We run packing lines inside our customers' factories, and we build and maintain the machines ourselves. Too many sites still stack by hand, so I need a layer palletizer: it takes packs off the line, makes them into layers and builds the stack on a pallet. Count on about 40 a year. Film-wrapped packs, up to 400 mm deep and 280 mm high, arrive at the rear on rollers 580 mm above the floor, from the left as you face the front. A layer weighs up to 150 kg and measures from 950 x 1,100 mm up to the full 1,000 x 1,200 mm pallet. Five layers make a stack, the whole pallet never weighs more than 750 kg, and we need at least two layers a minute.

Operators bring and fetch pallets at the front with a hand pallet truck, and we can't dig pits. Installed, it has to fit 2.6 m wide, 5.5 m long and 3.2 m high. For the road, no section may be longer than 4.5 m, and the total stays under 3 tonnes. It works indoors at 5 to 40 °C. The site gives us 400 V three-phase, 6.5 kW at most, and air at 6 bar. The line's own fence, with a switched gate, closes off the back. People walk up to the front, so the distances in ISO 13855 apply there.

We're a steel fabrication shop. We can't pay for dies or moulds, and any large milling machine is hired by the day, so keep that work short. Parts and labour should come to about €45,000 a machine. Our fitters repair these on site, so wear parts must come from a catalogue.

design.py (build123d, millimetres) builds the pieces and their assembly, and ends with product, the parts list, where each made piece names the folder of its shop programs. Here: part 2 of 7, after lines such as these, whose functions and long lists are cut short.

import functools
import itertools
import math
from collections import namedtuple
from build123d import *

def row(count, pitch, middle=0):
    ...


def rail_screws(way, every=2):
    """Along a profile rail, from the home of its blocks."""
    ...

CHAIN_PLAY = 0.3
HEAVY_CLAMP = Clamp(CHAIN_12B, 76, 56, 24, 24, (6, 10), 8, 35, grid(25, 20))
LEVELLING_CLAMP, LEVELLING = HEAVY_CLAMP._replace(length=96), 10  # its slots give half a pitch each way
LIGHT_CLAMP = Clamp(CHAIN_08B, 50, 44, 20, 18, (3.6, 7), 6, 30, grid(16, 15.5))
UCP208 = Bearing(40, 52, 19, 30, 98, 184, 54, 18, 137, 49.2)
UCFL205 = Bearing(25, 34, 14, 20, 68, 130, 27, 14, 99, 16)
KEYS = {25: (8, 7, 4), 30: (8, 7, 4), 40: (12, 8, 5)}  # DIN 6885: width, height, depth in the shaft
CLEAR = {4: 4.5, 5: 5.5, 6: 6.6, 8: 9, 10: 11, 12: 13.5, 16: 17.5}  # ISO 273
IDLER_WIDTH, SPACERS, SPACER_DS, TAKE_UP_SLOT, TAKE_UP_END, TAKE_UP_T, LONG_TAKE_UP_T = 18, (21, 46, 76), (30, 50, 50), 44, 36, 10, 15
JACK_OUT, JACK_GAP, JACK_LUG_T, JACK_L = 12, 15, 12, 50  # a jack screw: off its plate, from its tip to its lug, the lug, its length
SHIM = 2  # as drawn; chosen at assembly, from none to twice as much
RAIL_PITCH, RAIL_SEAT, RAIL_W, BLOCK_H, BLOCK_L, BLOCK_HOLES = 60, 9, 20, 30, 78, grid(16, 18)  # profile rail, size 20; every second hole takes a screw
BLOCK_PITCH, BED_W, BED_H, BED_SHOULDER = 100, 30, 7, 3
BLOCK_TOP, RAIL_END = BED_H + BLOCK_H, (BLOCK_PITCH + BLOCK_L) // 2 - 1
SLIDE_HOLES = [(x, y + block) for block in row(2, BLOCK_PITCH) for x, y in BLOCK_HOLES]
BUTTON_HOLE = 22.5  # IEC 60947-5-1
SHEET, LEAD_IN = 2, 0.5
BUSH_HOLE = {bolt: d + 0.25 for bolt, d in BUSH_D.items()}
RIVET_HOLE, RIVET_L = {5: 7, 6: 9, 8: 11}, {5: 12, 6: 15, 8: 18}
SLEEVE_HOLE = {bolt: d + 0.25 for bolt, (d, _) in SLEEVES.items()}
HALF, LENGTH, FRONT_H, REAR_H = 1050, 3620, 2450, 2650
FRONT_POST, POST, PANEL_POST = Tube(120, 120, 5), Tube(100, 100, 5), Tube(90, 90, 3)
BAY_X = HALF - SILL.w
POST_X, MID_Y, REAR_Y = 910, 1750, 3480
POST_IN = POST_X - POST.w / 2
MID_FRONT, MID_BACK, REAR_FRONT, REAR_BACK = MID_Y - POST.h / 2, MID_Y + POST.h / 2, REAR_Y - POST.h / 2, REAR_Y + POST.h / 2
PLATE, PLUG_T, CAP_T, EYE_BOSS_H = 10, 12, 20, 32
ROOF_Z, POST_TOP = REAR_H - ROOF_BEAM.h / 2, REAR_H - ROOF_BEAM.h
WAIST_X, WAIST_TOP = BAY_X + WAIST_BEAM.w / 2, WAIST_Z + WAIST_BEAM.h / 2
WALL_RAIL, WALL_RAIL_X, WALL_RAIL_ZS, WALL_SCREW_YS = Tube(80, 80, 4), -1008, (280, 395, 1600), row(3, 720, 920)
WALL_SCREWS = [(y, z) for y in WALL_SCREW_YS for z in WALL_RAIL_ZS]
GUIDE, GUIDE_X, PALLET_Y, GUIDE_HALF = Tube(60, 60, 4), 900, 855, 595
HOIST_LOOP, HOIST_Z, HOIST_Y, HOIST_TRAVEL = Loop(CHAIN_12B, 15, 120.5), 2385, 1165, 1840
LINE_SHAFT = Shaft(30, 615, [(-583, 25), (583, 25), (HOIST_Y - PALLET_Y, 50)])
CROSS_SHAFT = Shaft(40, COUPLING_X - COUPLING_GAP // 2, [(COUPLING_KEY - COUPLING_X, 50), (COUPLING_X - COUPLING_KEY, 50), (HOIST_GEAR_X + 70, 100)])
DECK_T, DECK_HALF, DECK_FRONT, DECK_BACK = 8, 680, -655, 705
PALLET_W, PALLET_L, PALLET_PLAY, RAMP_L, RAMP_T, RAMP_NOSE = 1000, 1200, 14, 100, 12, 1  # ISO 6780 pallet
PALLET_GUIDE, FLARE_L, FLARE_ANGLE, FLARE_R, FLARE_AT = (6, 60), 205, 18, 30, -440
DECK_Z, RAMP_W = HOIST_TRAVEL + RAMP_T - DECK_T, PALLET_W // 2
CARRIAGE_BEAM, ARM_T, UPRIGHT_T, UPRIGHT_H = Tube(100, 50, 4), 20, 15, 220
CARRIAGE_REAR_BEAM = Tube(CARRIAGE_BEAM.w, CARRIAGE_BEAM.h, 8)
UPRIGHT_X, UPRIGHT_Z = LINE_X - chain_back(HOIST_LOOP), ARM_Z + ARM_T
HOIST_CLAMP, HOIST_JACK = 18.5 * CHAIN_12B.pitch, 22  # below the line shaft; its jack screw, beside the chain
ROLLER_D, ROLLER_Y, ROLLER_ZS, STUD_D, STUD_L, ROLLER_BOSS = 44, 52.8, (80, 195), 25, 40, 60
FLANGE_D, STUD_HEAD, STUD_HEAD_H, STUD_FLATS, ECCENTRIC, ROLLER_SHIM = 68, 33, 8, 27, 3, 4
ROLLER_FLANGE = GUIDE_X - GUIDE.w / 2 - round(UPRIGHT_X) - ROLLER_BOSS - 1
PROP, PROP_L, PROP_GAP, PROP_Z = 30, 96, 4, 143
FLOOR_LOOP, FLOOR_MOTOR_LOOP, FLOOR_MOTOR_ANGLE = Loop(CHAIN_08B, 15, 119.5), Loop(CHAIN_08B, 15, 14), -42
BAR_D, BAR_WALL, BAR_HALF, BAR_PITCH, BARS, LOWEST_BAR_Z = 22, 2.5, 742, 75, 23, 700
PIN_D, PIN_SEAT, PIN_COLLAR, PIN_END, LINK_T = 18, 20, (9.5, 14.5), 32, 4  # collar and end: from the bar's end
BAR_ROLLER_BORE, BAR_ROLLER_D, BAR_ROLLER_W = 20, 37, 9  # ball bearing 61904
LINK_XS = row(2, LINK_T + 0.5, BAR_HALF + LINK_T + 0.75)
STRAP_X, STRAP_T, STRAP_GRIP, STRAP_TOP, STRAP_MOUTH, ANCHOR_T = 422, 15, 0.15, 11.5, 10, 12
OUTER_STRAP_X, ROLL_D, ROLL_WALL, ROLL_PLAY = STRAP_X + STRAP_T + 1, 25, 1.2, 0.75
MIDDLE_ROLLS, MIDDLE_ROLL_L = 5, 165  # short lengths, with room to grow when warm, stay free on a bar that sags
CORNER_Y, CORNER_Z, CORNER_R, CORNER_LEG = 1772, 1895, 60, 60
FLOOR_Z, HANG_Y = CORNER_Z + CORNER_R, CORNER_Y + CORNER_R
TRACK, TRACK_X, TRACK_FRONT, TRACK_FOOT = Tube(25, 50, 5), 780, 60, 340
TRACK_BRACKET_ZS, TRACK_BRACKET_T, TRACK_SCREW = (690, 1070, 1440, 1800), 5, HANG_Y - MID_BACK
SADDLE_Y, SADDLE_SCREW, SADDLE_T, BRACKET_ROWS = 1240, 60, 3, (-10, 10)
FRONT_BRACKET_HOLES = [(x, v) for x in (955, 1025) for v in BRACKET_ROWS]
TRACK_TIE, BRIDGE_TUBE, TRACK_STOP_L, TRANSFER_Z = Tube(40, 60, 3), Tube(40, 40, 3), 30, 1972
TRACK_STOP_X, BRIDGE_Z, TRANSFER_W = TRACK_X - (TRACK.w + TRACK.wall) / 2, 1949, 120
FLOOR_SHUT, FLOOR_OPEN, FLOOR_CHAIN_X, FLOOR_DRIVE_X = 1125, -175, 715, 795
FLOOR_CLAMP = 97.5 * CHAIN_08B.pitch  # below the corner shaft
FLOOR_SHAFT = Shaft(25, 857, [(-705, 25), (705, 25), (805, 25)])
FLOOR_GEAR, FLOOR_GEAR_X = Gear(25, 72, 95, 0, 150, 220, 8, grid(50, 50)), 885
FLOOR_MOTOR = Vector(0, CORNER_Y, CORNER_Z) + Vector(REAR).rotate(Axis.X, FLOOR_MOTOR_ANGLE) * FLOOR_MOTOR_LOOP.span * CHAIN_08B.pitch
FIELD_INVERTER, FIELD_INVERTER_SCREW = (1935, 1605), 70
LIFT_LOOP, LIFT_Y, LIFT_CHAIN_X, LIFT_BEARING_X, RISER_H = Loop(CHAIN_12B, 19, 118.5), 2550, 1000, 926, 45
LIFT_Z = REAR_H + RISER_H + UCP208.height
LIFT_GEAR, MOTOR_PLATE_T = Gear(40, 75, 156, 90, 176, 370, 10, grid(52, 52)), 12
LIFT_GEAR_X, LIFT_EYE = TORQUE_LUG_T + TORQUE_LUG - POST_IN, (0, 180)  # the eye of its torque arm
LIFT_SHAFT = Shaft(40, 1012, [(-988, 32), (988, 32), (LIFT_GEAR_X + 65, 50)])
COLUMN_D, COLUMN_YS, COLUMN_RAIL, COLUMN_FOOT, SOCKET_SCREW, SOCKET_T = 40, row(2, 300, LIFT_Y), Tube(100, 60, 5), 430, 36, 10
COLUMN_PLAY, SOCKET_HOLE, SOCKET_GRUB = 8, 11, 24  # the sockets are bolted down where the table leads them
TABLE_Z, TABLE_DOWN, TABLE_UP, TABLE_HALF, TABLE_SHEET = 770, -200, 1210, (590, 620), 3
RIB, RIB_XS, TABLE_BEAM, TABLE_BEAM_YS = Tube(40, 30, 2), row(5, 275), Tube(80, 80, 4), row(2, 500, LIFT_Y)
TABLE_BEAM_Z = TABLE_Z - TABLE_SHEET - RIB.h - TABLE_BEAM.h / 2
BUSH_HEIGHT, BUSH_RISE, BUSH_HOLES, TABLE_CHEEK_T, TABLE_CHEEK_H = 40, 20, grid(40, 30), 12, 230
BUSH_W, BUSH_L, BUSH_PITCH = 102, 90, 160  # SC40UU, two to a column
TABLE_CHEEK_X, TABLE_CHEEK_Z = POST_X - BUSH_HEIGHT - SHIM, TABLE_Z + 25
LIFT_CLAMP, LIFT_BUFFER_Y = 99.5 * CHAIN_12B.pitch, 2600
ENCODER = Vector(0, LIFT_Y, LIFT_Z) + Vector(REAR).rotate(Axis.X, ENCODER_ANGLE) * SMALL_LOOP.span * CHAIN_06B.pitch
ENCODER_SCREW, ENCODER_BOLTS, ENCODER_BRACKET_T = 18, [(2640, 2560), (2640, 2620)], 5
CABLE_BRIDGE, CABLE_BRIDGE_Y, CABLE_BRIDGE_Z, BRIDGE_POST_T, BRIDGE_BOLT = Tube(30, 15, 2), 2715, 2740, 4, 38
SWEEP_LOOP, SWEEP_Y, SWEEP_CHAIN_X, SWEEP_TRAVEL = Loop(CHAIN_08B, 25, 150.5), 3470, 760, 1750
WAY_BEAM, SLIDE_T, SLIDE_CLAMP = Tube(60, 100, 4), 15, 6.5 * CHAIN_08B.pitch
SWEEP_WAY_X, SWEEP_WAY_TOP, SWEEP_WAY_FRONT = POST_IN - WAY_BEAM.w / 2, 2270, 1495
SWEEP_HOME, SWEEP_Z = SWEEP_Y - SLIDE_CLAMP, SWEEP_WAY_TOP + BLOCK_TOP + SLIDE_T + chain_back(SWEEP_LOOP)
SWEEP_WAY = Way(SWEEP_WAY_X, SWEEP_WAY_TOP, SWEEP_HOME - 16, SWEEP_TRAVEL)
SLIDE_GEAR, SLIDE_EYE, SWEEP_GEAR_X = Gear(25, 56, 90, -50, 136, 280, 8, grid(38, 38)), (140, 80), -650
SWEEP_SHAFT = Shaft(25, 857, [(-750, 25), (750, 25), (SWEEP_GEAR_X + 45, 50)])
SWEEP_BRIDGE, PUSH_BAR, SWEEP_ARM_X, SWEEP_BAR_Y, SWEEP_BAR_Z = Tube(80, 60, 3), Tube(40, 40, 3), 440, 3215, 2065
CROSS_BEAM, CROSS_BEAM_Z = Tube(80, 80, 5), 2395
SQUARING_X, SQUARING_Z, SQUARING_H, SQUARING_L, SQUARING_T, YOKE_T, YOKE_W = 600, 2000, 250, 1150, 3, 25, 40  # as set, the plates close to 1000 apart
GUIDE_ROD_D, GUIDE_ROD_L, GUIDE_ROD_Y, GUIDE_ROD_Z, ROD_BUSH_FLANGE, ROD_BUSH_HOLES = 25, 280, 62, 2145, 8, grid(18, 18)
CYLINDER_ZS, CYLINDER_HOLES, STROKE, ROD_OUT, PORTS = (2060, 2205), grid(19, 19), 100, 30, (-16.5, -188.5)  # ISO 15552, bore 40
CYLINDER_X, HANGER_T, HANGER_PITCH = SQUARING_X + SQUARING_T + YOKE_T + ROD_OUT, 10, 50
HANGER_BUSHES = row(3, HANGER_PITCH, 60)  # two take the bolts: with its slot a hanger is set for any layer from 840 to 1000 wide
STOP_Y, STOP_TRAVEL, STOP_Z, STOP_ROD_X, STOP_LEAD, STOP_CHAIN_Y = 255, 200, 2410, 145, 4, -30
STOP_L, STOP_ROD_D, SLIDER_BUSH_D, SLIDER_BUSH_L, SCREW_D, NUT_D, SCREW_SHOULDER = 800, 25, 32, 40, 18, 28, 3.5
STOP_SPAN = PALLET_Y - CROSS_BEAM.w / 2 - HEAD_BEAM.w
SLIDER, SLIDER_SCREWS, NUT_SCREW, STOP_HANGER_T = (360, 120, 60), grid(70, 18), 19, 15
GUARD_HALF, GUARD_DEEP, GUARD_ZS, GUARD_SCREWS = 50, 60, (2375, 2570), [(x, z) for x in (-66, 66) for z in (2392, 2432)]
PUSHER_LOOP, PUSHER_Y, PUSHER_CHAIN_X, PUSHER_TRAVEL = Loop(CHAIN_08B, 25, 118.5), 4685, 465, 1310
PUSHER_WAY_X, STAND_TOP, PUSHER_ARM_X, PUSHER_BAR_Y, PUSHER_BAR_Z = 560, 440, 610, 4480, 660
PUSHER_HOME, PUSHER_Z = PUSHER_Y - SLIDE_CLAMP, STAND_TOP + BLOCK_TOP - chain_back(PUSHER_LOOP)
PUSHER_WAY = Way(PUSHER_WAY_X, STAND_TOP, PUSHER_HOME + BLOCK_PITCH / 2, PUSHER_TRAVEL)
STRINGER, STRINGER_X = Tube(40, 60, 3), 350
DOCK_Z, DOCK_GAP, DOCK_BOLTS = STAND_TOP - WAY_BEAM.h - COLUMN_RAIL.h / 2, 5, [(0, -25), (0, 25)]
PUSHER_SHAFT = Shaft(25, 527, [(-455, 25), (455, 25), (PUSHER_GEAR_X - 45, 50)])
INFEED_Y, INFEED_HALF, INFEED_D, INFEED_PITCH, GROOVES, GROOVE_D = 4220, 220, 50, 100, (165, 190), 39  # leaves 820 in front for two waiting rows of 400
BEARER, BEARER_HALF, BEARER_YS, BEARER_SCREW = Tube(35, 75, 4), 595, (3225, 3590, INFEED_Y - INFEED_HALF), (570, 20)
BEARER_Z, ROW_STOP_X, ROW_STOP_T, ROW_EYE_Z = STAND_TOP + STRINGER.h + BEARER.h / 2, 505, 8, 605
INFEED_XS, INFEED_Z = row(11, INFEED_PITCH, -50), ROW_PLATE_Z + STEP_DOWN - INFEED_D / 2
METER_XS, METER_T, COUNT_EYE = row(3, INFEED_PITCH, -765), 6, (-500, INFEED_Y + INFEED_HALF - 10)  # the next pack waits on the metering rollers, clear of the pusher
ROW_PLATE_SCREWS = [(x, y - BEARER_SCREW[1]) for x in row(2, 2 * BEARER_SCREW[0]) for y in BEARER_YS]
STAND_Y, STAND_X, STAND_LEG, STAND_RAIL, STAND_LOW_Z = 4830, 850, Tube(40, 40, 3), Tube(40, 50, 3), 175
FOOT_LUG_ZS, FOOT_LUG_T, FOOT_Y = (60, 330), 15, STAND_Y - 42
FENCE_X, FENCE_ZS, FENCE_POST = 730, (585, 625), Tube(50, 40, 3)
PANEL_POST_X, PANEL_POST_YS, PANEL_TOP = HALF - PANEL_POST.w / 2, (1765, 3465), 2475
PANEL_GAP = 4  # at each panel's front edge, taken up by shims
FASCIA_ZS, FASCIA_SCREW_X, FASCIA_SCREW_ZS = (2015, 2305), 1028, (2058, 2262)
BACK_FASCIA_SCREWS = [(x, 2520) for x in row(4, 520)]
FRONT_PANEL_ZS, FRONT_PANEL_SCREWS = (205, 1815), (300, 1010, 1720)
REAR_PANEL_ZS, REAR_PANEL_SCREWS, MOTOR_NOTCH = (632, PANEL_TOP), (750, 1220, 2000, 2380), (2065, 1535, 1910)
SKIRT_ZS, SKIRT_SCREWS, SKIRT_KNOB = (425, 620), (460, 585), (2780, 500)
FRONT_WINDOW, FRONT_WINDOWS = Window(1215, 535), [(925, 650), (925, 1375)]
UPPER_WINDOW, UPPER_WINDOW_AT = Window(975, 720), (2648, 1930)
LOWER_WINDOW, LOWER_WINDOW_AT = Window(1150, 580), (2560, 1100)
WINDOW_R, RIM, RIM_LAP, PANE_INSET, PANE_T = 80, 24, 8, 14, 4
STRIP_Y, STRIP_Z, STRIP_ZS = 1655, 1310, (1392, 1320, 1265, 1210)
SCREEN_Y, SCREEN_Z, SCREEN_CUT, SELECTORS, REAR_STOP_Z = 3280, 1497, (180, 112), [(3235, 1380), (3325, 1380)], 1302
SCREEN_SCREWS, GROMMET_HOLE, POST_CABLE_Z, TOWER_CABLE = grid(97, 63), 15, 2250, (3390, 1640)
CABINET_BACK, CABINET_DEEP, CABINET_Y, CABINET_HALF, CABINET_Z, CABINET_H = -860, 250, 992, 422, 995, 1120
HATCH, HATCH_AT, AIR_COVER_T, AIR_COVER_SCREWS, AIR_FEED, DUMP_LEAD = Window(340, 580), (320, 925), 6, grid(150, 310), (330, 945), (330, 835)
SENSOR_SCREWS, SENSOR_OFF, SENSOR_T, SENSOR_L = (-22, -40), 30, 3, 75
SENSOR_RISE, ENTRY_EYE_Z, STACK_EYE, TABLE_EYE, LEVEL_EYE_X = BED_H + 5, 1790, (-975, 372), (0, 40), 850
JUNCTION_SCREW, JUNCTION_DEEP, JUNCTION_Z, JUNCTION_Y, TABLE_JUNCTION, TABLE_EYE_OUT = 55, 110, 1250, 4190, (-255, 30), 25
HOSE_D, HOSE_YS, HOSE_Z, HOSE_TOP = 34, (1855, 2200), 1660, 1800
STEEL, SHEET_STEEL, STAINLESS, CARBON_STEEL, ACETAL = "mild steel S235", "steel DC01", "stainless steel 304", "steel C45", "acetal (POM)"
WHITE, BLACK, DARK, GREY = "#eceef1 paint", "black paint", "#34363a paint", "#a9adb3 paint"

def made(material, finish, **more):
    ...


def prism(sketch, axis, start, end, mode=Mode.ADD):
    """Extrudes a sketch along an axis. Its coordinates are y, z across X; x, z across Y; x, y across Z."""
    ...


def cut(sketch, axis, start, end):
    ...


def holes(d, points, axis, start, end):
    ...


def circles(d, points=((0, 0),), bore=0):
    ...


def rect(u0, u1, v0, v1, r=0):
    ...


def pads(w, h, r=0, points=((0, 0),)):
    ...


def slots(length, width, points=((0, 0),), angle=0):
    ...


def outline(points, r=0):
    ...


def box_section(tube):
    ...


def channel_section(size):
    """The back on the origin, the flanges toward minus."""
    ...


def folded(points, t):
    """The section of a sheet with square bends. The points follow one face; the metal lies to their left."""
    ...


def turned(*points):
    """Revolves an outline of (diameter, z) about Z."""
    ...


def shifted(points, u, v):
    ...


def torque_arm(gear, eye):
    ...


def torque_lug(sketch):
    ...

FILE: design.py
def keyed_shaft(shaft, end_thread=0):
    width, _, depth = KEYS[shaft.d]
    with BuildPart() as bar:  # sawn from bar that is bought ground to h7
        prism(circles(shaft.d), "Z", -shaft.half, shaft.half)
        chamfer(bar.edges().filter_by(GeomType.CIRCLE), LEAD_IN)
        for place, length in shaft.keys:
            cut(slots(length, width, [(0, place)], 90), "X", shaft.d / 2 - depth, shaft.d)
        if end_thread:
            holes(end_thread, [(0, 0)], "Z", shaft.half - 2 * end_thread, shaft.half)
    return bar.part


@made(CARBON_STEEL, "bright steel")
def make_line_shaft():
    return keyed_shaft(LINE_SHAFT)


@made(CARBON_STEEL, "bright steel")
def make_cross_shaft():
    return keyed_shaft(CROSS_SHAFT)


@made(STEEL, GREY)
def make_pallet_deck():
    with BuildPart() as deck:  # the pallet stands between two guides and against the rear beam, which is the datum of every layer too
        prism(rect(-DECK_HALF - 8, DECK_HALF + 8, DECK_FRONT, DECK_BACK + 8, 10), "Z", 0, DECK_T)
        cut(pads(PALLET_W, 2 * RAMP_L, 0, [(0, DECK_FRONT)]), "Z", 0, DECK_T)  # for the ramp
    return deck.part


@made(STEEL, GREY)
def make_deck_ramp():
    with BuildPart() as ramp:  # lands on the floor, so that a pallet truck rolls up 1 in 9 onto the deck
        prism(outline([(0, 0), (RAMP_L, 0), (RAMP_L, RAMP_T), (0, RAMP_NOSE)]), "X", -RAMP_W / 2, RAMP_W / 2)
    return ramp.part


@made(STEEL, GREY)
def make_pallet_guide():
    with BuildPart() as guide:  # flared at the mouth
        with BuildLine():
            FilletPolyline((0, PALLET_L / 2), (0, FLARE_AT), Vector(0, FLARE_AT) + Vector(0, -FLARE_L).rotate(Axis.Z, FLARE_ANGLE), radius=FLARE_R)
        with BuildSketch(Plane.XZ.offset(-PALLET_L / 2)):
            Rectangle(*PALLET_GUIDE)
        sweep()
    return guide.part


@made(STEEL, GREY)
def make_carriage_side_beam():
    with BuildPart() as beam:
        prism(box_section(CARRIAGE_BEAM), "Y", DECK_FRONT, DECK_BACK - CARRIAGE_REAR_BEAM.w)
    return beam.part


@made(STEEL, GREY)
def make_carriage_rear_beam():
    with BuildPart() as beam:  # the carriage's only cross member: it runs through under both rear arms
        prism(box_section(CARRIAGE_REAR_BEAM), "X", -DECK_HALF, DECK_HALF)
    return beam.part


@made(STEEL, GREY)
def make_carriage_arm():
    with BuildPart() as arm:
        prism(rect(DECK_HALF - CARRIAGE_BEAM.w - UPRIGHT_X, 0, -58, 58, 3), "Z", 0, ARM_T)
    return arm.part


@made(STEEL, DARK)
def make_carriage_upright():
    with BuildPart() as plate:
        prism(outline([(-50, 0), (50, 0), (78, 60), (78, UPRIGHT_H), (-66, UPRIGHT_H), (-66, 150), (-50, 120)], 3), "X", -UPRIGHT_T / 2, UPRIGHT_T / 2)
        holes(8, [(v, HOIST_Z - HOIST_CLAMP - UPRIGHT_Z + u) for u, v in HEAVY_CLAMP.holes], "X", -UPRIGHT_T, UPRIGHT_T)
        holes(16, [((GUIDE.h + PROP) / 2 + PROP_GAP, PROP_Z)], "X", -UPRIGHT_T, UPRIGHT_T)
    return plate.part


@made(STEEL, DARK)
def make_roller_boss():
    with BuildPart() as boss:  # shims on its end set the roller's flange to the guide
        prism(circles(40), "Z", -ROLLER_BOSS, -ROLLER_SHIM)
        holes(12, [(0, 0)], "Z", -32, 0)
    return boss.part


@made(STEEL, "blackened steel")
def make_prop_block():
    with BuildPart() as block:  # lands on a service pin, close beside the guide
        prism(pads(PROP, PROP), "Z", 0, PROP_L)
        holes(16.5, [(0, 0)], "Z", 0, PROP_L)
    return block.part


@made(ACETAL, "black plastic")
def make_guide_roller():
    with BuildPart() as roller:  # its tread runs on one face of the guide, its flange on the next
        turned((STUD_D, 0.3), (FLANGE_D, 0.3), (FLANGE_D, ROLLER_FLANGE), (ROLLER_D, ROLLER_FLANGE), (ROLLER_D, STUD_L - 1.3), (ROLLER_D - 2, STUD_L - 0.3), (STUD_D, STUD_L - 0.3))
    return roller.part


@made(CARBON_STEEL, "blackened steel")
def make_roller_stud():
    with BuildPart() as stud:  # eccentric: turned on its bolt, it sets the roller's tread to the guide
        neck, top = STUD_D - 0.2, STUD_L + STUD_HEAD_H
        turned((0, 0), (neck - 2 * LEAD_IN, 0), (neck, LEAD_IN), (neck, STUD_L), (STUD_HEAD, STUD_L), (STUD_HEAD, top), (0, top))
        cut(pads(STUD_HEAD, 6, 0, [(0, v) for v in row(2, STUD_FLATS + 6)]), "Z", STUD_L + 2, top)  # flats for a spanner
        holes(12.5, [(0, -ECCENTRIC)], "Z", 0, top)
    return stud.part


def chain_clamp(clamp, setting=0):
    depth, hole = clamp.chain.plate + 2 * CHAIN_PLAY, CLEAR[clamp.screw]
    with BuildPart() as block:  # three pegs stand between the rollers; the carrier shuts the slot
        prism(pads(clamp.length, clamp.width), "Z", 0, clamp.thick)
        cut(pads(clamp.length, clamp.slot), "Z", 0, depth)
        prism(pads(*clamp.peg, 0, [(x, 0) for x in row(3, clamp.chain.pitch)]), "Z", 0, depth)
        cut(slots(hole + 2 * setting, hole, clamp.holes) if setting else circles(hole, clamp.holes), "Z", 0, clamp.thick)
    return block.part


@made("alloy steel 42CrMo4", "blackened steel")
def make_heavy_chain_clamp():
    return chain_clamp(HEAVY_CLAMP)  # from bar that is bought quenched and tempered: one peg alone bears a corner's load


@made("alloy steel 42CrMo4", "blackened steel")
def make_levelling_clamp():
    return chain_clamp(LEVELLING_CLAMP, LEVELLING)  # a corner of the carriage rests on its upper end by a jack screw, which levels the deck


@made(STEEL, DARK)
def make_jack_lug():
    with BuildPart() as lug:  # the tip of its screw is on the origin
        prism(pads(2 * JACK_OUT, 20), "Z", JACK_GAP, JACK_GAP + JACK_LUG_T)
        holes(8, [(0, 0)], "Z", JACK_GAP, JACK_GAP + JACK_LUG_T)
    return lug.part


@made(CARBON_STEEL, "blackened steel")
def make_light_chain_clamp():
    return chain_clamp(LIGHT_CLAMP)


def idler_spacer(k):
    with BuildPart() as spacer:  # wide enough to stand firmly across the slot
        prism(circles(SPACER_DS[k], bore=16.5), "Z", IDLER_WIDTH / 2, IDLER_WIDTH / 2 + SPACERS[k])
    return spacer.part


@made(STEEL, "zinc steel")
def make_short_spacer():
    return idler_spacer(0)


@made(STEEL, "zinc steel")
def make_middle_spacer():
    return idler_spacer(1)


@made(STEEL, "zinc steel")
def make_long_spacer():
    return idler_spacer(2)


def take_up_plate(length, thick):
    with BuildPart() as plate:  # the idler's bolt is set in the slot to tension the chain
        prism(rect(TAKE_UP_END - length, TAKE_UP_END, -35, 35, 3), "Z", 0, thick)
        cut(slots(TAKE_UP_SLOT, CLEAR[16]), "Z", 0, thick)
    return plate.part


@made(STEEL, DARK)
def make_take_up_plate():
    return take_up_plate(150, TAKE_UP_T)


@made(STEEL, WHITE)
def make_long_take_up_plate():
    return take_up_plate(260, LONG_TAKE_UP_T)


# ======== Bar floor
@made(STAINLESS, "dark stainless steel")
def make_floor_bar():
    with BuildPart() as bar:
        prism(circles(BAR_D, bore=BAR_D - 2 * BAR_WALL), "X", -BAR_HALF, BAR_HALF)
        holes(PIN_D, [(0, 0)], "X", BAR_HALF - PIN_SEAT - 2, BAR_HALF)  # reamed H7
        holes(PIN_D, [(0, 0)], "X", -BAR_HALF, PIN_SEAT + 2 - BAR_HALF)
    return bar.part


@made(CARBON_STEEL, "zinc steel")
def make_lead_bar():
    with BuildPart() as bar:  # solid: each row tips over this bar alone as the floor withdraws
        prism(circles(BAR_D), "X", -BAR_HALF, BAR_HALF)
        holes(PIN_D, [(0, 0)], "X", BAR_HALF - PIN_SEAT - 2, BAR_HALF)  # reamed H7
        holes(PIN_D, [(0, 0)], "X", -BAR_HALF, PIN_SEAT + 2 - BAR_HALF)
    return bar.part


def bar_roll(start, end):
    with BuildPart() as roll:  # turns freely on its bar, so that the layer rolls on and the floor rolls out from under it
        prism(circles(ROLL_D, bore=ROLL_D - 2 * ROLL_WALL), "X", start, end)
    return roll.part


@made("HDPE", "#55585d plastic")
def make_middle_roll():
    return bar_roll(-MIDDLE_ROLL_L / 2, MIDDLE_ROLL_L / 2)


@made("HDPE", "#55585d plastic")
def make_short_roll():
    return bar_roll(-STRAP_T / 2, STRAP_T / 2)  # where a bar has no second link


@made("HDPE", "#55585d plastic")
def make_outer_roll():
    return bar_roll(OUTER_STRAP_X + STRAP_T / 2 + ROLL_PLAY, LINK_XS[0] - LINK_T / 2 - ROLL_PLAY)


def floor_pin():
    with BuildPart() as pin:  # pressed into the bar; carries two links and, beyond its collar, a ball bearing. Turn the bearing's seat to k6: the 0.04 drawn would take up all its play
        shank, seat, (low, top) = PIN_D + 0.04, BAR_ROLLER_BORE + 0.04, PIN_COLLAR
        turned((0, -PIN_SEAT), (PIN_D - 1, -PIN_SEAT), (shank, 1.5 - PIN_SEAT), (shank, low), (24, low), (24, top), (seat, top),
               (seat, top + BAR_ROLLER_W), (seat - 1, top + BAR_ROLLER_W + 0.5), (seat - 1, PIN_END), (0, PIN_END))
    return pin.part


@made("stainless steel 303", "stainless steel")
def make_bar_pin():
    return floor_pin()


@made("stainless steel 303", "stainless steel")
def make_anchor_pin():
    return floor_pin()  # a straight knurl, DIN 82 RAA 0.5, locks the last bar to its link, so that the chain can't tilt the anchor


@made(STEEL, "blackened steel")
def make_floor_link():
    with BuildPart() as link:
        prism(slots(BAR_PITCH + 32, 32, [(-BAR_PITCH / 2, 0)]), "X", -LINK_T / 2, LINK_T / 2)
        holes(PIN_D, [(0, 0)], "X", -LINK_T, LINK_T)  # tight on its own bar's pin, free on the next
        holes(PIN_D + 0.4, [(-BAR_PITCH, 0)], "X", -LINK_T, LINK_T)
    return link.part


@made(ACETAL, "#c4c7cb plastic")
def make_strap_link():
    with BuildPart() as link:  # tight on its own bar, free on the next; its eyes are open above, so that it lies below the rolls' crowns
        eyes = [(0, 0), (-BAR_PITCH, 0)]
        prism(slots(BAR_PITCH + 32, 32, [(-BAR_PITCH / 2, 1)]), "X", -STRAP_T / 2, STRAP_T / 2)
        holes(BAR_D - STRAP_GRIP, eyes[:1], "X", -STRAP_T, STRAP_T)
        holes(BAR_D + 0.5, eyes[1:], "X", -STRAP_T, STRAP_T)
        cut(rect(-2 * BAR_PITCH, BAR_PITCH, STRAP_TOP, BAR_D), "X", -STRAP_T, STRAP_T)
        cut(pads(STRAP_MOUTH, BAR_D, 0, shifted(eyes, 0, BAR_D / 2)), "X", -STRAP_T, STRAP_T)
    return link.part


@made(STAINLESS, "stainless steel")
def make_floor_anchor():
    with BuildPart() as anchor:  # under the last bar, whose seats are reamed through again after welding
        prism(rect(-23, 23, -72, 6, 3), "Y", -ANCHOR_T, 0)
        holes(6, [(v, CORNER_Z - FLOOR_CLAMP - LOWEST_BAR_Z + u) for u, v in LIGHT_CLAMP.holes], "Y", -ANCHOR_T, 0)
    return anchor.part


@made(STEEL, GREY)
def make_level_track():
    with BuildPart() as track:
        prism(channel_section(TRACK), "Y", TRACK_FRONT, CORNER_Y - CORNER_LEG)
        holes(5, [(FRONT_POST.h + TRACK_SCREW, v) for v in BRACKET_ROWS] + [(y, 0) for y in row(2, 2 * SADDLE_SCREW, SADDLE_Y)], "X", -TRACK.wall, 0)
    return track.part


@made(STEEL, GREY)
def make_upright_track():
    with BuildPart() as track:
        prism(channel_section(TRACK), "Z", TRACK_FOOT, CORNER_Z - CORNER_LEG)
        holes(5, [(0, z + v) for z in TRACK_BRACKET_ZS for v in BRACKET_ROWS], "X", -TRACK.wall, 0)
        holes(12, [(0, LOWEST_BAR_Z + FLOOR_OPEN)], "X", -TRACK.wall, 0)  # M12 x 1 for the home switch
    return track.part


@made(STEEL, DARK)
def make_track_corner():
    with BuildPart() as corner:
        groove, outer = TRACK.h / 2 - TRACK.wall, CORNER_R + TRACK.h / 2
        prism(rect(-CORNER_LEG, outer, -CORNER_LEG, outer), "X", -TRACK.w, 0)
        with BuildSketch(Plane.YZ.offset(-TRACK.w)):
            with Locations((-CORNER_LEG, -CORNER_LEG)):
                for radius, mode in ((CORNER_R + groove, Mode.ADD), (CORNER_R - groove, Mode.SUBTRACT)):
                    RectangleRounded(2 * (CORNER_LEG + radius), 2 * (CORNER_LEG + radius), radius, mode=mode)
        extrude(amount=TRACK.w - TRACK.wall, mode=Mode.SUBTRACT)
        holes(FLOOR_SHAFT.d + 5, [(0, 0)], "X", -TRACK.w, 0)
        holes(8, [(-TRACK.w / 2, BRIDGE_Z - CORNER_Z)], "Y", outer - 16, outer)  # one for the right track, one for the left
        holes(8, [(-TRACK.w / 2, BRIDGE_Z - CORNER_Z)], "Z", outer - 16, outer)
    return corner.part


@made(STEEL, GREY)
def make_track_stop():
    with BuildPart() as block:
        prism(pads(TRACK.w - TRACK.wall, TRACK.h - 2 * TRACK.wall), "Y", 0, TRACK_STOP_L)
        holes(8, [(0, 0)], "Y", 0, TRACK_STOP_L)
    return block.part


@made(STEEL, GREY)
def make_track_bracket():
    with BuildPart() as bracket:
        prism(folded([(0, 55), (0, 0), (175, 0)], TRACK_BRACKET_T), "Z", -20, 20)
        holes(CLEAR[5], [(TRACK_SCREW, v) for v in BRACKET_ROWS], "X", 0, TRACK_BRACKET_T)
    return bracket.part


@made(STEEL, GREY)
def make_front_track_bracket():
    with BuildPart() as bracket:
        prism(folded([(0, 55), (0, 0), (235, 0)], TRACK_BRACKET_T), "Z", -20, 20)
        holes(CLEAR[5], [(TRACK_SCREW, v) for v in BRACKET_ROWS], "X", 0, TRACK_BRACKET_T)
        holes(CLEAR[8], shifted(FRONT_BRACKET_HOLES, -TRACK_X, 0), "Y", 0, TRACK_BRACKET_T)
    return bracket.part


@made(STEEL, WHITE)
def make_track_saddle():
    with BuildPart() as saddle:
        width = WAIST_X + 30 - TRACK_X
        prism(folded([(0, 42), (0, 0), (width, 0), (width, 42)], SADDLE_T), "Y", -90, 90)
        holes(CLEAR[5], [(y, FLOOR_Z - WAIST_TOP) for y in row(2, 2 * SADDLE_SCREW)], "X", 0, SADDLE_T)
        holes(CLEAR[8], [(WAIST_X - TRACK_X, y) for y in row(2, SADDLE_SCREW)], "Z", 0, SADDLE_T)
        holes(4, [(LEVEL_EYE_X - TRACK_X - u, 0) for u in SENSOR_SCREWS], "Z", 0, SADDLE_T)
    return saddle.part


@made(STEEL, GREY)
def make_track_tie():
    with BuildPart() as tie:
        prism(box_section(TRACK_TIE), "X", -TRACK_X, TRACK_X)
        holes(SLEEVE_HOLE[8], [(-TRACK_STOP_X, 0), (TRACK_STOP_X, 0)], "Y", -TRACK_TIE.w, TRACK_TIE.w)
    return tie.part


@made(STAINLESS, "stainless steel")
def make_transfer_tube():
    with BuildPart() as tube:
        prism(box_section(BRIDGE_TUBE), "X", -TRACK_X, TRACK_X)
        holes(SLEEVE_HOLE[8], [(x, 0) for x in row(2, 2 * TRACK_X - TRACK.w)], "Y", -BRIDGE_TUBE.w, BRIDGE_TUBE.w)
    return tube.part


@made(STAINLESS, "stainless steel")
def make_transfer_plate():
    with BuildPart() as plate:  # bridges the gap from the table to the bars
        prism(pads(2 * TABLE_HALF[0], TRANSFER_W, 4), "Z", -TABLE_SHEET, 0)
    return plate.part


@made(CARBON_STEEL, DARK)
def make_floor_shaft():
    return keyed_shaft(FLOOR_SHAFT)


@made(STEEL, DARK)
def make_floor_motor_plate():
    with BuildPart() as plate:
        prism(rect(MID_BACK, FIELD_INVERTER[0] + 105, MOTOR_NOTCH[1], MOTOR_NOTCH[2], 4), "X", -PLATE, 0)
        holes(40, [(FLOOR_MOTOR.Y, FLOOR_MOTOR.Z)], "X", -PLATE, 0)
        cut(slots(18, 10, shifted(FLOOR_GEAR.holes, FLOOR_MOTOR.Y, FLOOR_MOTOR.Z), FLOOR_MOTOR_ANGLE), "X", -PLATE, 0)  # to tension the chain
        holes(CLEAR[6], [(y, FIELD_INVERTER[1]) for y in row(2, 2 * FIELD_INVERTER_SCREW, FIELD_INVERTER[0])], "X", -PLATE, 0)
    return plate.part


# ======== Table lift
@made(STEEL, WHITE)
def make_column_rail():
    with BuildPart() as rail:  # behind the skirt
        prism(box_section(COLUMN_RAIL), "Y", MID_BACK, REAR_FRONT)
        holes(BUSH_HOLE[8], [(0, y + v) for y in COLUMN_YS for v in (-SOCKET_SCREW, SOCKET_SCREW)], "Z", 0, COLUMN_RAIL.h)
        holes(BUSH_HOLE[12], [(0, LIFT_BUFFER_Y)], "Z", 0, COLUMN_RAIL.h)
    return rail.part


@made("hardened shaft steel", "ground steel")
def make_lift_column():
    with BuildPart() as column:
        prism(circles(COLUMN_D), "Z", 0, POST_TOP - COLUMN_FOOT - COLUMN_PLAY)
        chamfer(column.edges().filter_by(GeomType.CIRCLE), LEAD_IN)
    return column.part


@made(STEEL, "blackened steel")
def make_column_socket():
    with BuildPart() as socket:
        bore = COLUMN_D + 0.05
        turned((bore, 0), (90, 0), (90, SOCKET_T), (54, SOCKET_T), (54, 34), (52, 35), (bore + 2, 35), (bore, 34))
        holes(SOCKET_HOLE, [(0, -SOCKET_SCREW), (0, SOCKET_SCREW)], "Z", 0, SOCKET_T)
        holes(8, [(0, SOCKET_GRUB)], "X", 0, COLUMN_D)
    return socket.part


@made(STEEL, DARK)
def make_bearing_riser():
    with BuildPart() as riser:
        prism(rect(-28, 28, 0, RISER_H), "Y", -95, 95)
        holes(16, [(0, y) for y in row(2, UCP208.bolts)], "Z", 0, RISER_H)
    return riser.part


@made(STEEL, WHITE)
def make_lift_motor_plate():
    return torque_lug(pads(70, 70, 4))


@made(STEEL, DARK)
def make_lift_torque_arm():
    return torque_arm(LIFT_GEAR, LIFT_EYE)


@made(STAINLESS, "stainless steel")
def make_bush_shim():
    with BuildPart() as shim:  # makes up the welded table's width to the columns, as it hangs in its chains
        prism(pads(BUSH_W, BUSH_L, 4), "X", -BUSH_HEIGHT - SHIM, -BUSH_HEIGHT)
        holes(CLEAR[10], BUSH_HOLES, "X", -BUSH_HEIGHT - SHIM, 0)
    return shim.part


@made(CARBON_STEEL, DARK)
def make_lift_shaft():
    return keyed_shaft(LIFT_SHAFT, end_thread=10)


@made("free-cutting steel 11SMnPb30", "blackened steel")
def make_encoder_stub():
    with BuildPart() as stub:  # M10, locked into the lift shaft's end
        turned((0, -14), (8, -14), (10, -13), (10, -3), (7.8, -3), (7.8, 0), (12, 0), (12, 32), (0, 32))
    return stub.part


@made(STEEL, BLACK)
def make_encoder_bracket():
    with BuildPart() as bracket:
        low, wing = 2530, CABLE_BRIDGE_Y + ENCODER_BRACKET_T / 2
        prism(folded([(85, wing), (0, wing), (0, 2600)], ENCODER_BRACKET_T), "Z", low, CABLE_BRIDGE_Z)
        cut(outline([(35, low), (85, low), (85, REAR_H)]), "Y", wing - ENCODER_BRACKET_T, wing)
        holes(CLEAR[8], ENCODER_BOLTS, "X", 0, ENCODER_BRACKET_T)
        holes(18, [(ENCODER.Y, ENCODER.Z)], "X", 0, ENCODER_BRACKET_T)
        holes(CLEAR[4], [(ENCODER.Y, z) for z in row(2, 2 * ENCODER_SCREW, ENCODER.Z)], "X", 0, ENCODER_BRACKET_T)
    return bracket.part


@made(STEEL, BLACK)
def make_cable_bridge():
    with BuildPart() as bridge:
        prism(box_section(CABLE_BRIDGE), "X", -POST_X - 20, HALF + 80)
    return bridge.part


@made(STEEL, BLACK)
def make_bridge_post():
    with BuildPart() as post:  # the bridge unbolts for transport
        face = -BRIDGE_POST_T / 2
        prism(folded([(face, CABLE_BRIDGE_Z - REAR_H), (face, 0), (BRIDGE_BOLT + 16, 0)], BRIDGE_POST_T), "X", -16, 16)
        holes(CLEAR[8], [(0, BRIDGE_BOLT)], "Z", 0, BRIDGE_POST_T)
    return post.part


@made(STEEL, WHITE)
def make_hose_holder():
    with BuildPart() as holder:  # the table's hose is tied into both holes
        prism(rect(-32, 32, MID_BACK, HOSE_YS[1] + 32, 3), "Z", 0, PLATE)
        holes(HOSE_D + 2, [(0, y) for y in HOSE_YS], "Z", 0, PLATE)
    return holder.part


@made(STAINLESS, "stainless steel")
def make_table_top():
    # stainless, stitch-welded to the mild-steel ribs with 309L filler
    with BuildPart() as top:
        prism(pads(2 * TABLE_HALF[0], 2 * TABLE_HALF[1], 10), "Z", -TABLE_SHEET, 0)
    return top.part


@made(STEEL, GREY)
def make_table_rib():
    with BuildPart() as rib:
        prism(box_section(RIB), "Y", 10 - TABLE_HALF[1], TABLE_HALF[1] - 10)
    return rib.part


@made(STEEL, DARK)
def make_table_beam():
    with BuildPart() as beam:
        prism(box_section(TABLE_BEAM), "X", TABLE_CHEEK_T - TABLE_CHEEK_X, TABLE_CHEEK_X - TABLE_CHEEK_T)
    return beam.part


@made(STEEL, DARK)
def make_table_cheek():
    with BuildPart() as cheek:
        faces = (-TABLE_CHEEK_T / 2, TABLE_CHEEK_T / 2)
        prism(pads(600, TABLE_CHEEK_H, 12), "X", *faces)
        prism(pads(BUSH_W, BUSH_PITCH + BUSH_L, 4, [(y - LIFT_Y, BUSH_RISE) for y in COLUMN_YS]), "X", *faces)  # behind the bushes
        prism(pads(TABLE_BEAM.w + 20, TABLE_BEAM.h + 10, 12, [(y - LIFT_Y, TABLE_BEAM_Z - TABLE_CHEEK_Z) for y in TABLE_BEAM_YS]), "X", *faces)  # over the beams' ends
        holes(CLEAR[10], [p for y in COLUMN_YS for z in row(2, BUSH_PITCH, BUSH_RISE) for p in shifted(BUSH_HOLES, y - LIFT_Y, z)], "X", -TABLE_CHEEK_T, TABLE_CHEEK_T)
        holes(12, [TABLE_EYE], "X", -TABLE_CHEEK_T, TABLE_CHEEK_T)  # M12 x 1
        holes(5, shifted([(0, -JUNCTION_SCREW), (0, JUNCTION_SCREW)], *TABLE_JUNCTION), "X", -TABLE_CHEEK_T, TABLE_CHEEK_T)
    return cheek.part


@made(STEEL, DARK)
def make_table_arm():
    with BuildPart() as arm:  # reaches out to the chain, and lands on the buffer
        low, chain, clamp = -TABLE_CHEEK_H / 2, LIFT_CHAIN_X - TABLE_CHEEK_X, LIFT_Z - LIFT_CLAMP - TABLE_CHEEK_Z
        prism(outline([(0, low), (70, low), (90, clamp - 45), (chain + 31, clamp - 45), (chain + 31, clamp + 45), (0, clamp + 60)], 3), "Y", -UPRIGHT_T / 2, UPRIGHT_T / 2)
        holes(8, [(chain + v, clamp + u) for u, v in HEAVY_CLAMP.holes], "Y", -UPRIGHT_T, UPRIGHT_T)
    return arm.part


# ======== Sweep
@made(STEEL, WHITE)
def make_sweep_way():
    with BuildPart() as beam:
        prism(box_section(WAY_BEAM), "Y", SWEEP_WAY_FRONT, REAR_BACK - 10)
        holes(CLEAR[8], shifted(rail_screws(SWEEP_WAY), 0, SWEEP_WAY.home), "Z", 0, WAY_BEAM.h)  # room for the tap under the rail's bed
        holes(BUSH_HOLE[12], [(0, LIFT_Y)], "Z", -WAY_BEAM.h, 0)
        holes(4, [(SWEEP_HOME, SENSOR_RISE + u) for u in SENSOR_SCREWS], "X", 0, WAY_BEAM.w)
    return beam.part

def rail_bed(way):
    with BuildPart() as bed:  # after welding, both seats of an axis are milled in one set-up, each with its datum shoulder, and then tapped
        prism(rect(-BED_W / 2, BED_W / 2, 0, BED_H + BED_SHOULDER), "Y", -way.travel - RAIL_END, RAIL_END)
        cut(rect(-BED_W, RAIL_W / 2, BED_H, BLOCK_TOP), "Y", -way.travel - RAIL_END, RAIL_END)
        holes(5, rail_screws(way), "Z", 0, BED_H)
    return bed.part


@made(STEEL, WHITE)
def make_sweep_bed():
    return rail_bed(SWEEP_WAY)


@made(STEEL, WHITE)
def make_pusher_bed():
    return rail_bed(PUSHER_WAY)


@made(STEEL, WHITE)
def make_sweep_motor_plate():
    return torque_lug(rect(-30, 30, SWEEP_Y - REAR_FRONT - SLIDE_EYE[1], 25, 3))


@made(STEEL, DARK)
def make_slide_torque_arm():
    return torque_arm(SLIDE_GEAR, SLIDE_EYE)


@made(CARBON_STEEL, "bright steel")
def make_sweep_shaft():
    return keyed_shaft(SWEEP_SHAFT)


def slide_plate(chain, outer, half, clamp):
    with BuildPart() as plate:  # joins a rail's two blocks to its chain; tapped for the right side and for the left
        prism(rect(chain - 28, outer, -half, half, 4), "Z", 0, SLIDE_T)
        holes(CLEAR[5], SLIDE_HOLES, "Z", 0, SLIDE_T)  # drilled after welding, to the rails' distance
        holes(6, sorted({(chain + v, u + hand * clamp) for u, v in LIGHT_CLAMP.holes for hand in (-1, 1)}), "Z", 0, SLIDE_T)
    return plate.part


@made(STEEL, GREY)
def make_sweep_slide():
    return slide_plate(SWEEP_CHAIN_X - SWEEP_WAY_X, 25, 77, round(SWEEP_HOME - SWEEP_WAY.home))


@made(STEEL, GREY)
def make_sweep_bridge():
    with BuildPart() as bridge:
        prism(box_section(SWEEP_BRIDGE), "X", -SWEEP_CHAIN_X - 30, SWEEP_CHAIN_X + 30)
    return bridge.part


@made(STEEL, DARK)
def make_sweep_arm():
    with BuildPart() as arm:  # from the bar's back up to the bridge
        reach, rise = SWEEP_HOME - SWEEP_BAR_Y, SWEEP_WAY_TOP + BLOCK_TOP - SWEEP_BRIDGE.h - SWEEP_BAR_Z
        prism(outline([(20, -16), (65, -16), (80, rise - 55), (reach + 32, rise - 30), (reach + 32, rise), (20, rise)], 3), "X", -PLATE / 2, PLATE / 2)
    return arm.part


@made(STEEL, DARK)
def make_push_bar():
    with BuildPart() as bar:
        prism(box_section(PUSH_BAR), "X", -PUSHER_ARM_X - 15, PUSHER_ARM_X + 15)
    return bar.part


# ======== Squaring plates and front stop
@made(STEEL, DARK)
def make_cylinder_hanger():
    with BuildPart() as hanger:
        top = CROSS_BEAM_Z - CROSS_BEAM.h / 2
        prism(folded([(HANGER_BUSHES[-1] + HANGER_PITCH + 20, top), (-HANGER_T, top), (-HANGER_T, SQUARING_Z + 18)], HANGER_T), "Y", -90, 90)
        holes(35.5, [(0, z) for z in CYLINDER_ZS], "X", -HANGER_T, 0)  # ISO 15552 collar of 35
        holes(CLEAR[6], [p for z in CYLINDER_ZS for p in shifted(CYLINDER_HOLES, 0, z)], "X", -HANGER_T, 0)
        for y in (-GUIDE_ROD_Y, GUIDE_ROD_Y):
            holes(GUIDE_ROD_D + 3, [(y, GUIDE_ROD_Z)], "X", -HANGER_T, 0)
            holes(5, shifted(ROD_BUSH_HOLES, y, GUIDE_ROD_Z), "X", -HANGER_T, 0)
        cut(slots(2 * HANGER_PITCH + CLEAR[10], CLEAR[10], [(HANGER_BUSHES[-1], 0)]), "Z", top - HANGER_T, top)
    return hanger.part


def squaring_channel(length):
    prism(folded([(35, SQUARING_H), (0, SQUARING_H), (0, 0), (35, 0)], SQUARING_T), "Y", -length / 2, length / 2)


@made(STAINLESS, "stainless steel")
def make_squaring_plate():
    with BuildPart() as plate:
        squaring_channel(SQUARING_L)
    return plate.part


@made(STAINLESS, "stainless steel")
def make_stop_plate():
    with BuildPart() as plate:
        squaring_channel(STOP_L)
        cut(rect(-92, 92, SQUARING_H - 12, SQUARING_H), "X", 0, SQUARING_T + STOP_HANGER_T + 1)  # a slot for the hanger: the flange runs on in front of it
    return plate.part


@made(STAINLESS, "stainless steel")
def make_rod_yoke():
    with BuildPart() as yoke:  # M12 x 1.25 for the two piston rods
        prism(rect(0, YOKE_T, -YOKE_W / 2, YOKE_W / 2), "Z", CYLINDER_ZS[0] - 30, CYLINDER_ZS[1] + 30)
        holes(12, [(0, z) for z in CYLINDER_ZS], "X", 0, YOKE_T)
    return yoke.part


@made(STAINLESS, "stainless steel")
def make_yoke_wing():
    with BuildPart() as wing:  # holds a guide rod
        prism(pads(2 * GUIDE_ROD_Y - YOKE_W, 50), "Z", 0, YOKE_T)
        holes(GUIDE_ROD_D, [(0, 0)], "Z", 0, YOKE_T)  # H7
        holes(8, [(0, YOKE_T / 2)], "Y", 0, 25)
    return wing.part


@made("hardened shaft steel", "ground steel")
def make_guide_rod():
    with BuildPart() as rod:  # two take the plate's weight and yaw off the piston rods
        prism(circles(GUIDE_ROD_D), "Z", 0, GUIDE_ROD_L)
        chamfer(rod.edges().filter_by(GeomType.CIRCLE), LEAD_IN)
    return rod.part


@made("hardened shaft steel", "ground steel")
def make_stop_rod():
    with BuildPart() as rod:
        prism(circles(STOP_ROD_D), "Y", 0, STOP_SPAN)  # its length sets the lead screw's end float too
        chamfer(rod.edges().filter_by(GeomType.CIRCLE), LEAD_IN)
        holes(8, [(0, 0)], "Y", 0, 24)
        holes(8, [(0, 0)], "Y", STOP_SPAN - 24, STOP_SPAN)
    return rod.part


@made("aluminium 6061-T6", "aluminium")
def make_stop_slider():
    with BuildPart() as slider:
        face = SLIDER[1] / 2
        prism(pads(SLIDER[1], SLIDER[2]), "X", -SLIDER[0] / 2, SLIDER[0] / 2)
        holes(SLIDER_BUSH_D, [(-STOP_ROD_X, 0), (STOP_ROD_X, 0)], "Y", -face, face)  # H7: a bush at each end
        holes(NUT_D, [(0, 0)], "Y", -face, face)  # H7
        holes(5, [(-NUT_SCREW, 0), (NUT_SCREW, 0)], "Y", -face, 14 - face)
        holes(8, SLIDER_SCREWS, "Y", face - 20, face)
    return slider.part


@made(STAINLESS, "stainless steel")
def make_stop_hanger():
    with BuildPart() as hanger:
        prism(rect(-90, 90, SQUARING_Z + 30 - STOP_Z, SLIDER[2] / 2 + 5, 6), "Y", 0, STOP_HANGER_T)
        holes(24, [(0, 0)], "Y", 0, STOP_HANGER_T)
        holes(CLEAR[8], SLIDER_SCREWS, "Y", 0, STOP_HANGER_T)
    return hanger.part


@made(SHEET_STEEL, WHITE)
def make_chain_guard():
    with BuildPart() as guard:
        ear = GUARD_HALF + 26
        prism(folded([(ear, 0), (GUARD_HALF, 0), (GUARD_HALF, -GUARD_DEEP), (-GUARD_HALF, -GUARD_DEEP), (-GUARD_HALF, 0), (-ear, 0)], SHEET), "Z", *GUARD_ZS)
        cut(rect(-ear, ear, FRONT_H, GUARD_ZS[1]), "Y", -3 * SHEET, 0)  # the ears end with the beam
        holes(CLEAR[6], GUARD_SCREWS, "Y", -SHEET, 0)
    return guard.part


@made(SHEET_STEEL, WHITE)
def make_guard_end():
    with BuildPart() as end:
        prism(rect(-GUARD_HALF, GUARD_HALF, -GUARD_DEEP, -1, SHEET + 0.5), "Z", 0, SHEET)
    return end.part


# ======== Infeed, row pusher and rear stand
@made(STEEL, WHITE)
def make_infeed_cross_beam():
    with BuildPart() as beam:
        prism(box_section(COLUMN_RAIL), "X", DOCK_GAP - POST_IN, POST_IN - DOCK_GAP)
    return beam.part


@made(STEEL, WHITE)
def make_dock_plate():
    with BuildPart() as plate:  # the infeed is a weldment of its own, bolted to the backs of the rear posts
        prism(rect(-150, 30, -45, 45, 4), "Y", -PLATE / 2, PLATE / 2)
        holes(CLEAR[16], DOCK_BOLTS, "Y", -PLATE, PLATE)  # wide, for M12 on heavy washers
    return plate.part


@made(STEEL, WHITE)
def make_meter_cheek():
    with BuildPart() as cheek:  # reaches round the pusher's slide
        root, inner, outer, low, top = -PUSHER_WAY_X - WAY_BEAM.w / 2, METER_XS[-1] + 20, METER_XS[0] - 25, STAND_TOP - WAY_BEAM.h + 10, INFEED_Z + 20
        prism(outline([(root, low), (root, STAND_TOP - 10), (inner, STAND_TOP - 10), (inner, top), (outer, top), (outer, top - 50), (inner - 45, low)], 3), "Y", -METER_T / 2, METER_T / 2)
        holes(CLEAR[8], [(x, INFEED_Z) for x in METER_XS], "Y", -METER_T, METER_T)
        cut(slots(48, 22, [(root - 41, low + 24)]), "Y", -METER_T, METER_T)  # for cables
    return cheek.part


@made(STEEL, WHITE)
def make_pusher_way():
    with BuildPart() as beam:
        middle = STAND_TOP - WAY_BEAM.h / 2
        prism(box_section(WAY_BEAM), "Y", BEARER_YS[0] - 10, STAND_Y - STAND_RAIL.w / 2)
        holes(CLEAR[8], shifted(rail_screws(PUSHER_WAY), 0, PUSHER_WAY.home), "Z", 0, WAY_BEAM.h)  # room for the tap under the rail's bed
        holes(BUSH_HOLE[12], [(y, PUSHER_Z - middle) for y in row(2, UCFL205.bolts, PUSHER_Y)], "X", -WAY_BEAM.w, WAY_BEAM.w)
        holes(4, [(PUSHER_HOME, WAY_BEAM.h / 2 + u) for u in SENSOR_SCREWS], "X", -WAY_BEAM.w, 0)
        holes(5, [(y, 0) for y in row(2, 2 * JUNCTION_SCREW, JUNCTION_Y)], "X", -WAY_BEAM.w, 0)
    return beam.part


@made(STEEL, WHITE)
def make_stringer():
    with BuildPart() as beam:
        prism(box_section(STRINGER), "Y", BEARER_YS[0] - 40, STAND_Y + STAND_RAIL.w / 2)
    return beam.part


@made(STEEL, WHITE)
def make_stringer_prop():
    with BuildPart() as prop:
        prism(box_section(STRINGER), "Z", -WAY_BEAM.h, 0)
    return prop.part


@made(STEEL, WHITE)
def make_pusher_motor_plate():
    return torque_lug(rect(-30, 30, -50, 20, 3))


@made(CARBON_STEEL, "bright steel")
def make_pusher_shaft():
    return keyed_shaft(PUSHER_SHAFT)


@made(STEEL, DARK)
def make_pusher_slide():
    return slide_plate(PUSHER_CHAIN_X - PUSHER_WAY_X, 68, 90, round(PUSHER_HOME - PUSHER_WAY.home))


@made(STEEL, DARK)
def make_pusher_arm():
    with BuildPart() as arm:  # from the bar's back down to the slide
        reach, drop = PUSHER_HOME - PUSHER_BAR_Y, STAND_TOP + BLOCK_TOP + SLIDE_T - PUSHER_BAR_Z
        prism(outline([(20, 16), (20, -20), (reach - 34, -60), (reach - 34, drop), (reach + 34, drop), (reach + 34, -30), (reach - 20, 16)], 3), "X", -PLATE / 2, PLATE / 2)
    return arm.part


@made(STEEL, WHITE)
def make_infeed_bearer():
    with BuildPart() as bearer:
        prism(channel_section(BEARER), "X", -BEARER_HALF, BEARER_HALF)
        holes(CLEAR[8], [(x, INFEED_Z - BEARER_Z) for x in row(len(INFEED_XS) + 1, INFEED_PITCH)], "Y", -BEARER.wall, 0)
        holes(RIVET_HOLE[6], [(x, -BEARER_SCREW[1]) for x in row(2, 2 * BEARER_SCREW[0])], "Z", 0, BEARER.h)
        holes(4, [(-COUNT_EYE[0], INFEED_Y + INFEED_HALF - COUNT_EYE[1] + u) for u in SENSOR_SCREWS], "Z", 0, BEARER.h)
    return bearer.part


@made(STAINLESS, "stainless steel")
def make_row_plate():
    with BuildPart() as plate:  # two rows wait on it while the table is away
        prism(rect(-BEARER_HALF, BEARER_HALF, LIFT_Y + TABLE_HALF[1] + 10, BEARER_YS[-1], 6), "Z", -TABLE_SHEET, 0)
        holes(CLEAR[6], ROW_PLATE_SCREWS, "Z", -TABLE_SHEET, 0)
    return plate.part


@made(STEEL, WHITE)
def make_row_stop():
    with BuildPart() as stop:
        prism(rect(-INFEED_HALF, INFEED_HALF, BEARER_Z - 25, ROW_EYE_Z + 25, 3), "X", 0, ROW_STOP_T)
        holes(12, [(0, ROW_EYE_Z)], "X", 0, ROW_STOP_T)  # M12 x 1
    return stop.part


@made(STEEL, WHITE)
def make_stand_leg():
    with BuildPart() as leg:
        prism(box_section(STAND_LEG), "Z", 40, STAND_TOP)
    return leg.part


@made(STEEL, WHITE)
def make_stand_rail():
    with BuildPart() as rail:
        prism(box_section(STAND_RAIL), "X", STAND_LEG.w / 2 - STAND_X, STAND_X - STAND_LEG.w / 2)
    return rail.part


@made(STEEL, WHITE)
def make_foot_lug():
    with BuildPart() as lug:
        prism(rect(-20, 20, -22, STAND_Y - STAND_LEG.h / 2 - FOOT_Y, 3), "Z", 0, FOOT_LUG_T)
        holes(CLEAR[16], [(0, 0)], "Z", 0, FOOT_LUG_T)
    return lug.part


@made(STEEL, BLACK)
def make_fence_post():
    with BuildPart() as post:
        prism(box_section(FENCE_POST), "Z", STAND_TOP, FENCE_ZS[1] + 20)
    return post.part


@made(STEEL, DARK)
def make_fence_rod():
    with BuildPart() as rod:
        prism(circles(18, bore=14), "X", FENCE_POST.w / 2 - FENCE_X, FENCE_X - FENCE_POST.w / 2)
    return rod.part


# ======== Panels
def window_outline(window, inset, points=((0, 0),)):
    return pads(window.length - 2 * inset, window.height - 2 * inset, WINDOW_R - inset, points)


def side_tray(y0, y1, z0, z1):
    """A panel with its face on x = 0, deep flanges at the posts and shallow ones above and below."""
    prism(folded([(-62, y0), (0, y0), (0, y1), (-62, y1)], SHEET), "Z", z0 + 2 * SHEET, z1 - 2 * SHEET)
    prism(folded([(-15, z0), (0, z0), (0, z1), (-15, z1)], SHEET), "Y", y0 + 2 * SHEET, y1 - 2 * SHEET)


@made(SHEET_STEEL, WHITE)
def make_front_panel():
    with BuildPart() as panel:
        back = PANEL_POST_YS[0] - PANEL_POST.h / 2
        side_tray(FRONT_POST.h + PANEL_GAP, back, *FRONT_PANEL_ZS)
        cut(window_outline(FRONT_WINDOW, RIM_LAP, FRONT_WINDOWS), "X", -SHEET, 0)
        holes(BUTTON_HOLE, [(STRIP_Y, z) for z in STRIP_ZS], "X", -SHEET, 0)
        holes(7, [(PANEL_POST_X - HALF, z) for z in FRONT_PANEL_SCREWS], "Y", 0, back)
    return panel.part


def rear_panel_features():
    front, back = PANEL_POST_YS[0] + PANEL_POST.h / 2, PANEL_POST_YS[1] - PANEL_POST.h / 2
    side_tray(front + PANEL_GAP, back, *REAR_PANEL_ZS)
    cut(window_outline(UPPER_WINDOW, RIM_LAP, [UPPER_WINDOW_AT]), "X", -SHEET, 0)
    cut(window_outline(LOWER_WINDOW, RIM_LAP, [LOWER_WINDOW_AT]), "X", -SHEET, 0)
    holes(7, [(PANEL_POST_X - HALF, z) for z in REAR_PANEL_SCREWS], "Y", front, back)


@made(SHEET_STEEL, WHITE)
def make_right_rear_panel():
    with BuildPart() as panel:
        rear_panel_features()
        cut(rect(PANEL_POST_YS[0], *MOTOR_NOTCH, 25), "X", -PANEL_POST.w, 0)
        cut(pads(*SCREEN_CUT, 1, [(SCREEN_Y, SCREEN_Z)]), "X", -SHEET, 0)
        holes(CLEAR[4], shifted(SCREEN_SCREWS, SCREEN_Y, SCREEN_Z), "X", -SHEET, 0)
        holes(GROMMET_HOLE, [TOWER_CABLE], "X", -SHEET, 0)
        holes(BUTTON_HOLE, [*SELECTORS, (SCREEN_Y, REAR_STOP_Z)], "X", -SHEET, 0)
    return panel.part


@made(SHEET_STEEL, WHITE)
def make_left_rear_panel():
    with BuildPart() as panel:
        rear_panel_features()
        mirror(about=Plane.YZ, mode=Mode.REPLACE)
    return panel.part


@made(SHEET_STEEL, WHITE)
def make_left_wall():
    with BuildPart() as wall:
        prism(rect(FRONT_POST.h + 2, PANEL_POST_YS[0] - PANEL_POST.h / 2 - 2, WALL_RAIL_ZS[0] - 35, FRONT_PANEL_ZS[1], 3), "X", 0, SHEET)
        cut(pads(2 * CABINET_HALF + 30, CABINET_H + 6, 3, [(CABINET_Y, CABINET_Z)]), "X", 0, SHEET)
        cut(pads(*HATCH, 10, [HATCH_AT]), "X", 0, SHEET)  # to reach the valves
        holes(RIVET_HOLE[6], shifted(AIR_COVER_SCREWS, *HATCH_AT), "X", 0, SHEET)
        holes(7, WALL_SCREWS, "X", 0, SHEET)
    return wall.part


@made(SHEET_STEEL, WHITE)
def make_skirt():
    with BuildPart() as skirt:
        prism(rect(PANEL_POST_YS[0] - 38, PANEL_POST_YS[1] + 40, *SKIRT_ZS, 3), "X", -SHEET / 2, SHEET / 2)
        holes(7, [SKIRT_KNOB, *((y, z) for y in PANEL_POST_YS for z in SKIRT_SCREWS)], "X", -SHEET, SHEET)
    return skirt.part


@made(SHEET_STEEL, WHITE)
def make_fascia():
    with BuildPart() as fascia:
        low, top = FASCIA_ZS
        prism(rect(-HALF, HALF, low + 3 * SHEET, top, 2), "Y", -SHEET, 0)
        prism(folded([(-SHEET, top), (-SHEET, low), (30, low)], SHEET), "X", 5 - BAY_X, BAY_X - 5)
        holes(CLEAR[8], [(x, z) for x in (-FASCIA_SCREW_X, FASCIA_SCREW_X) for z in FASCIA_SCREW_ZS], "Y", -SHEET, 0)
    return fascia.part


@made(SHEET_STEEL, WHITE)
def make_back_fascia():
    with BuildPart() as fascia:
        low = SWEEP_WAY_TOP - WAY_BEAM.h
        prism(folded([(0, POST_TOP + 55), (0, low), (25, low)], SHEET), "X", 5 - POST_IN, POST_IN - 5)
        holes(CLEAR[5], BACK_FASCIA_SCREWS, "Y", 0, SHEET)
    return fascia.part


def pane(window):
    with BuildPart() as sheet:
        prism(window_outline(window, PANE_INSET), "X", -PANE_T / 2, PANE_T / 2)
    return sheet.part


@made("PC", "clear")
def make_front_pane():
    return pane(FRONT_WINDOW)


@made("PC", "clear")
def make_upper_pane():
    return pane(UPPER_WINDOW)


@made("PC", "clear")
def make_lower_pane():
    return pane(LOWER_WINDOW)
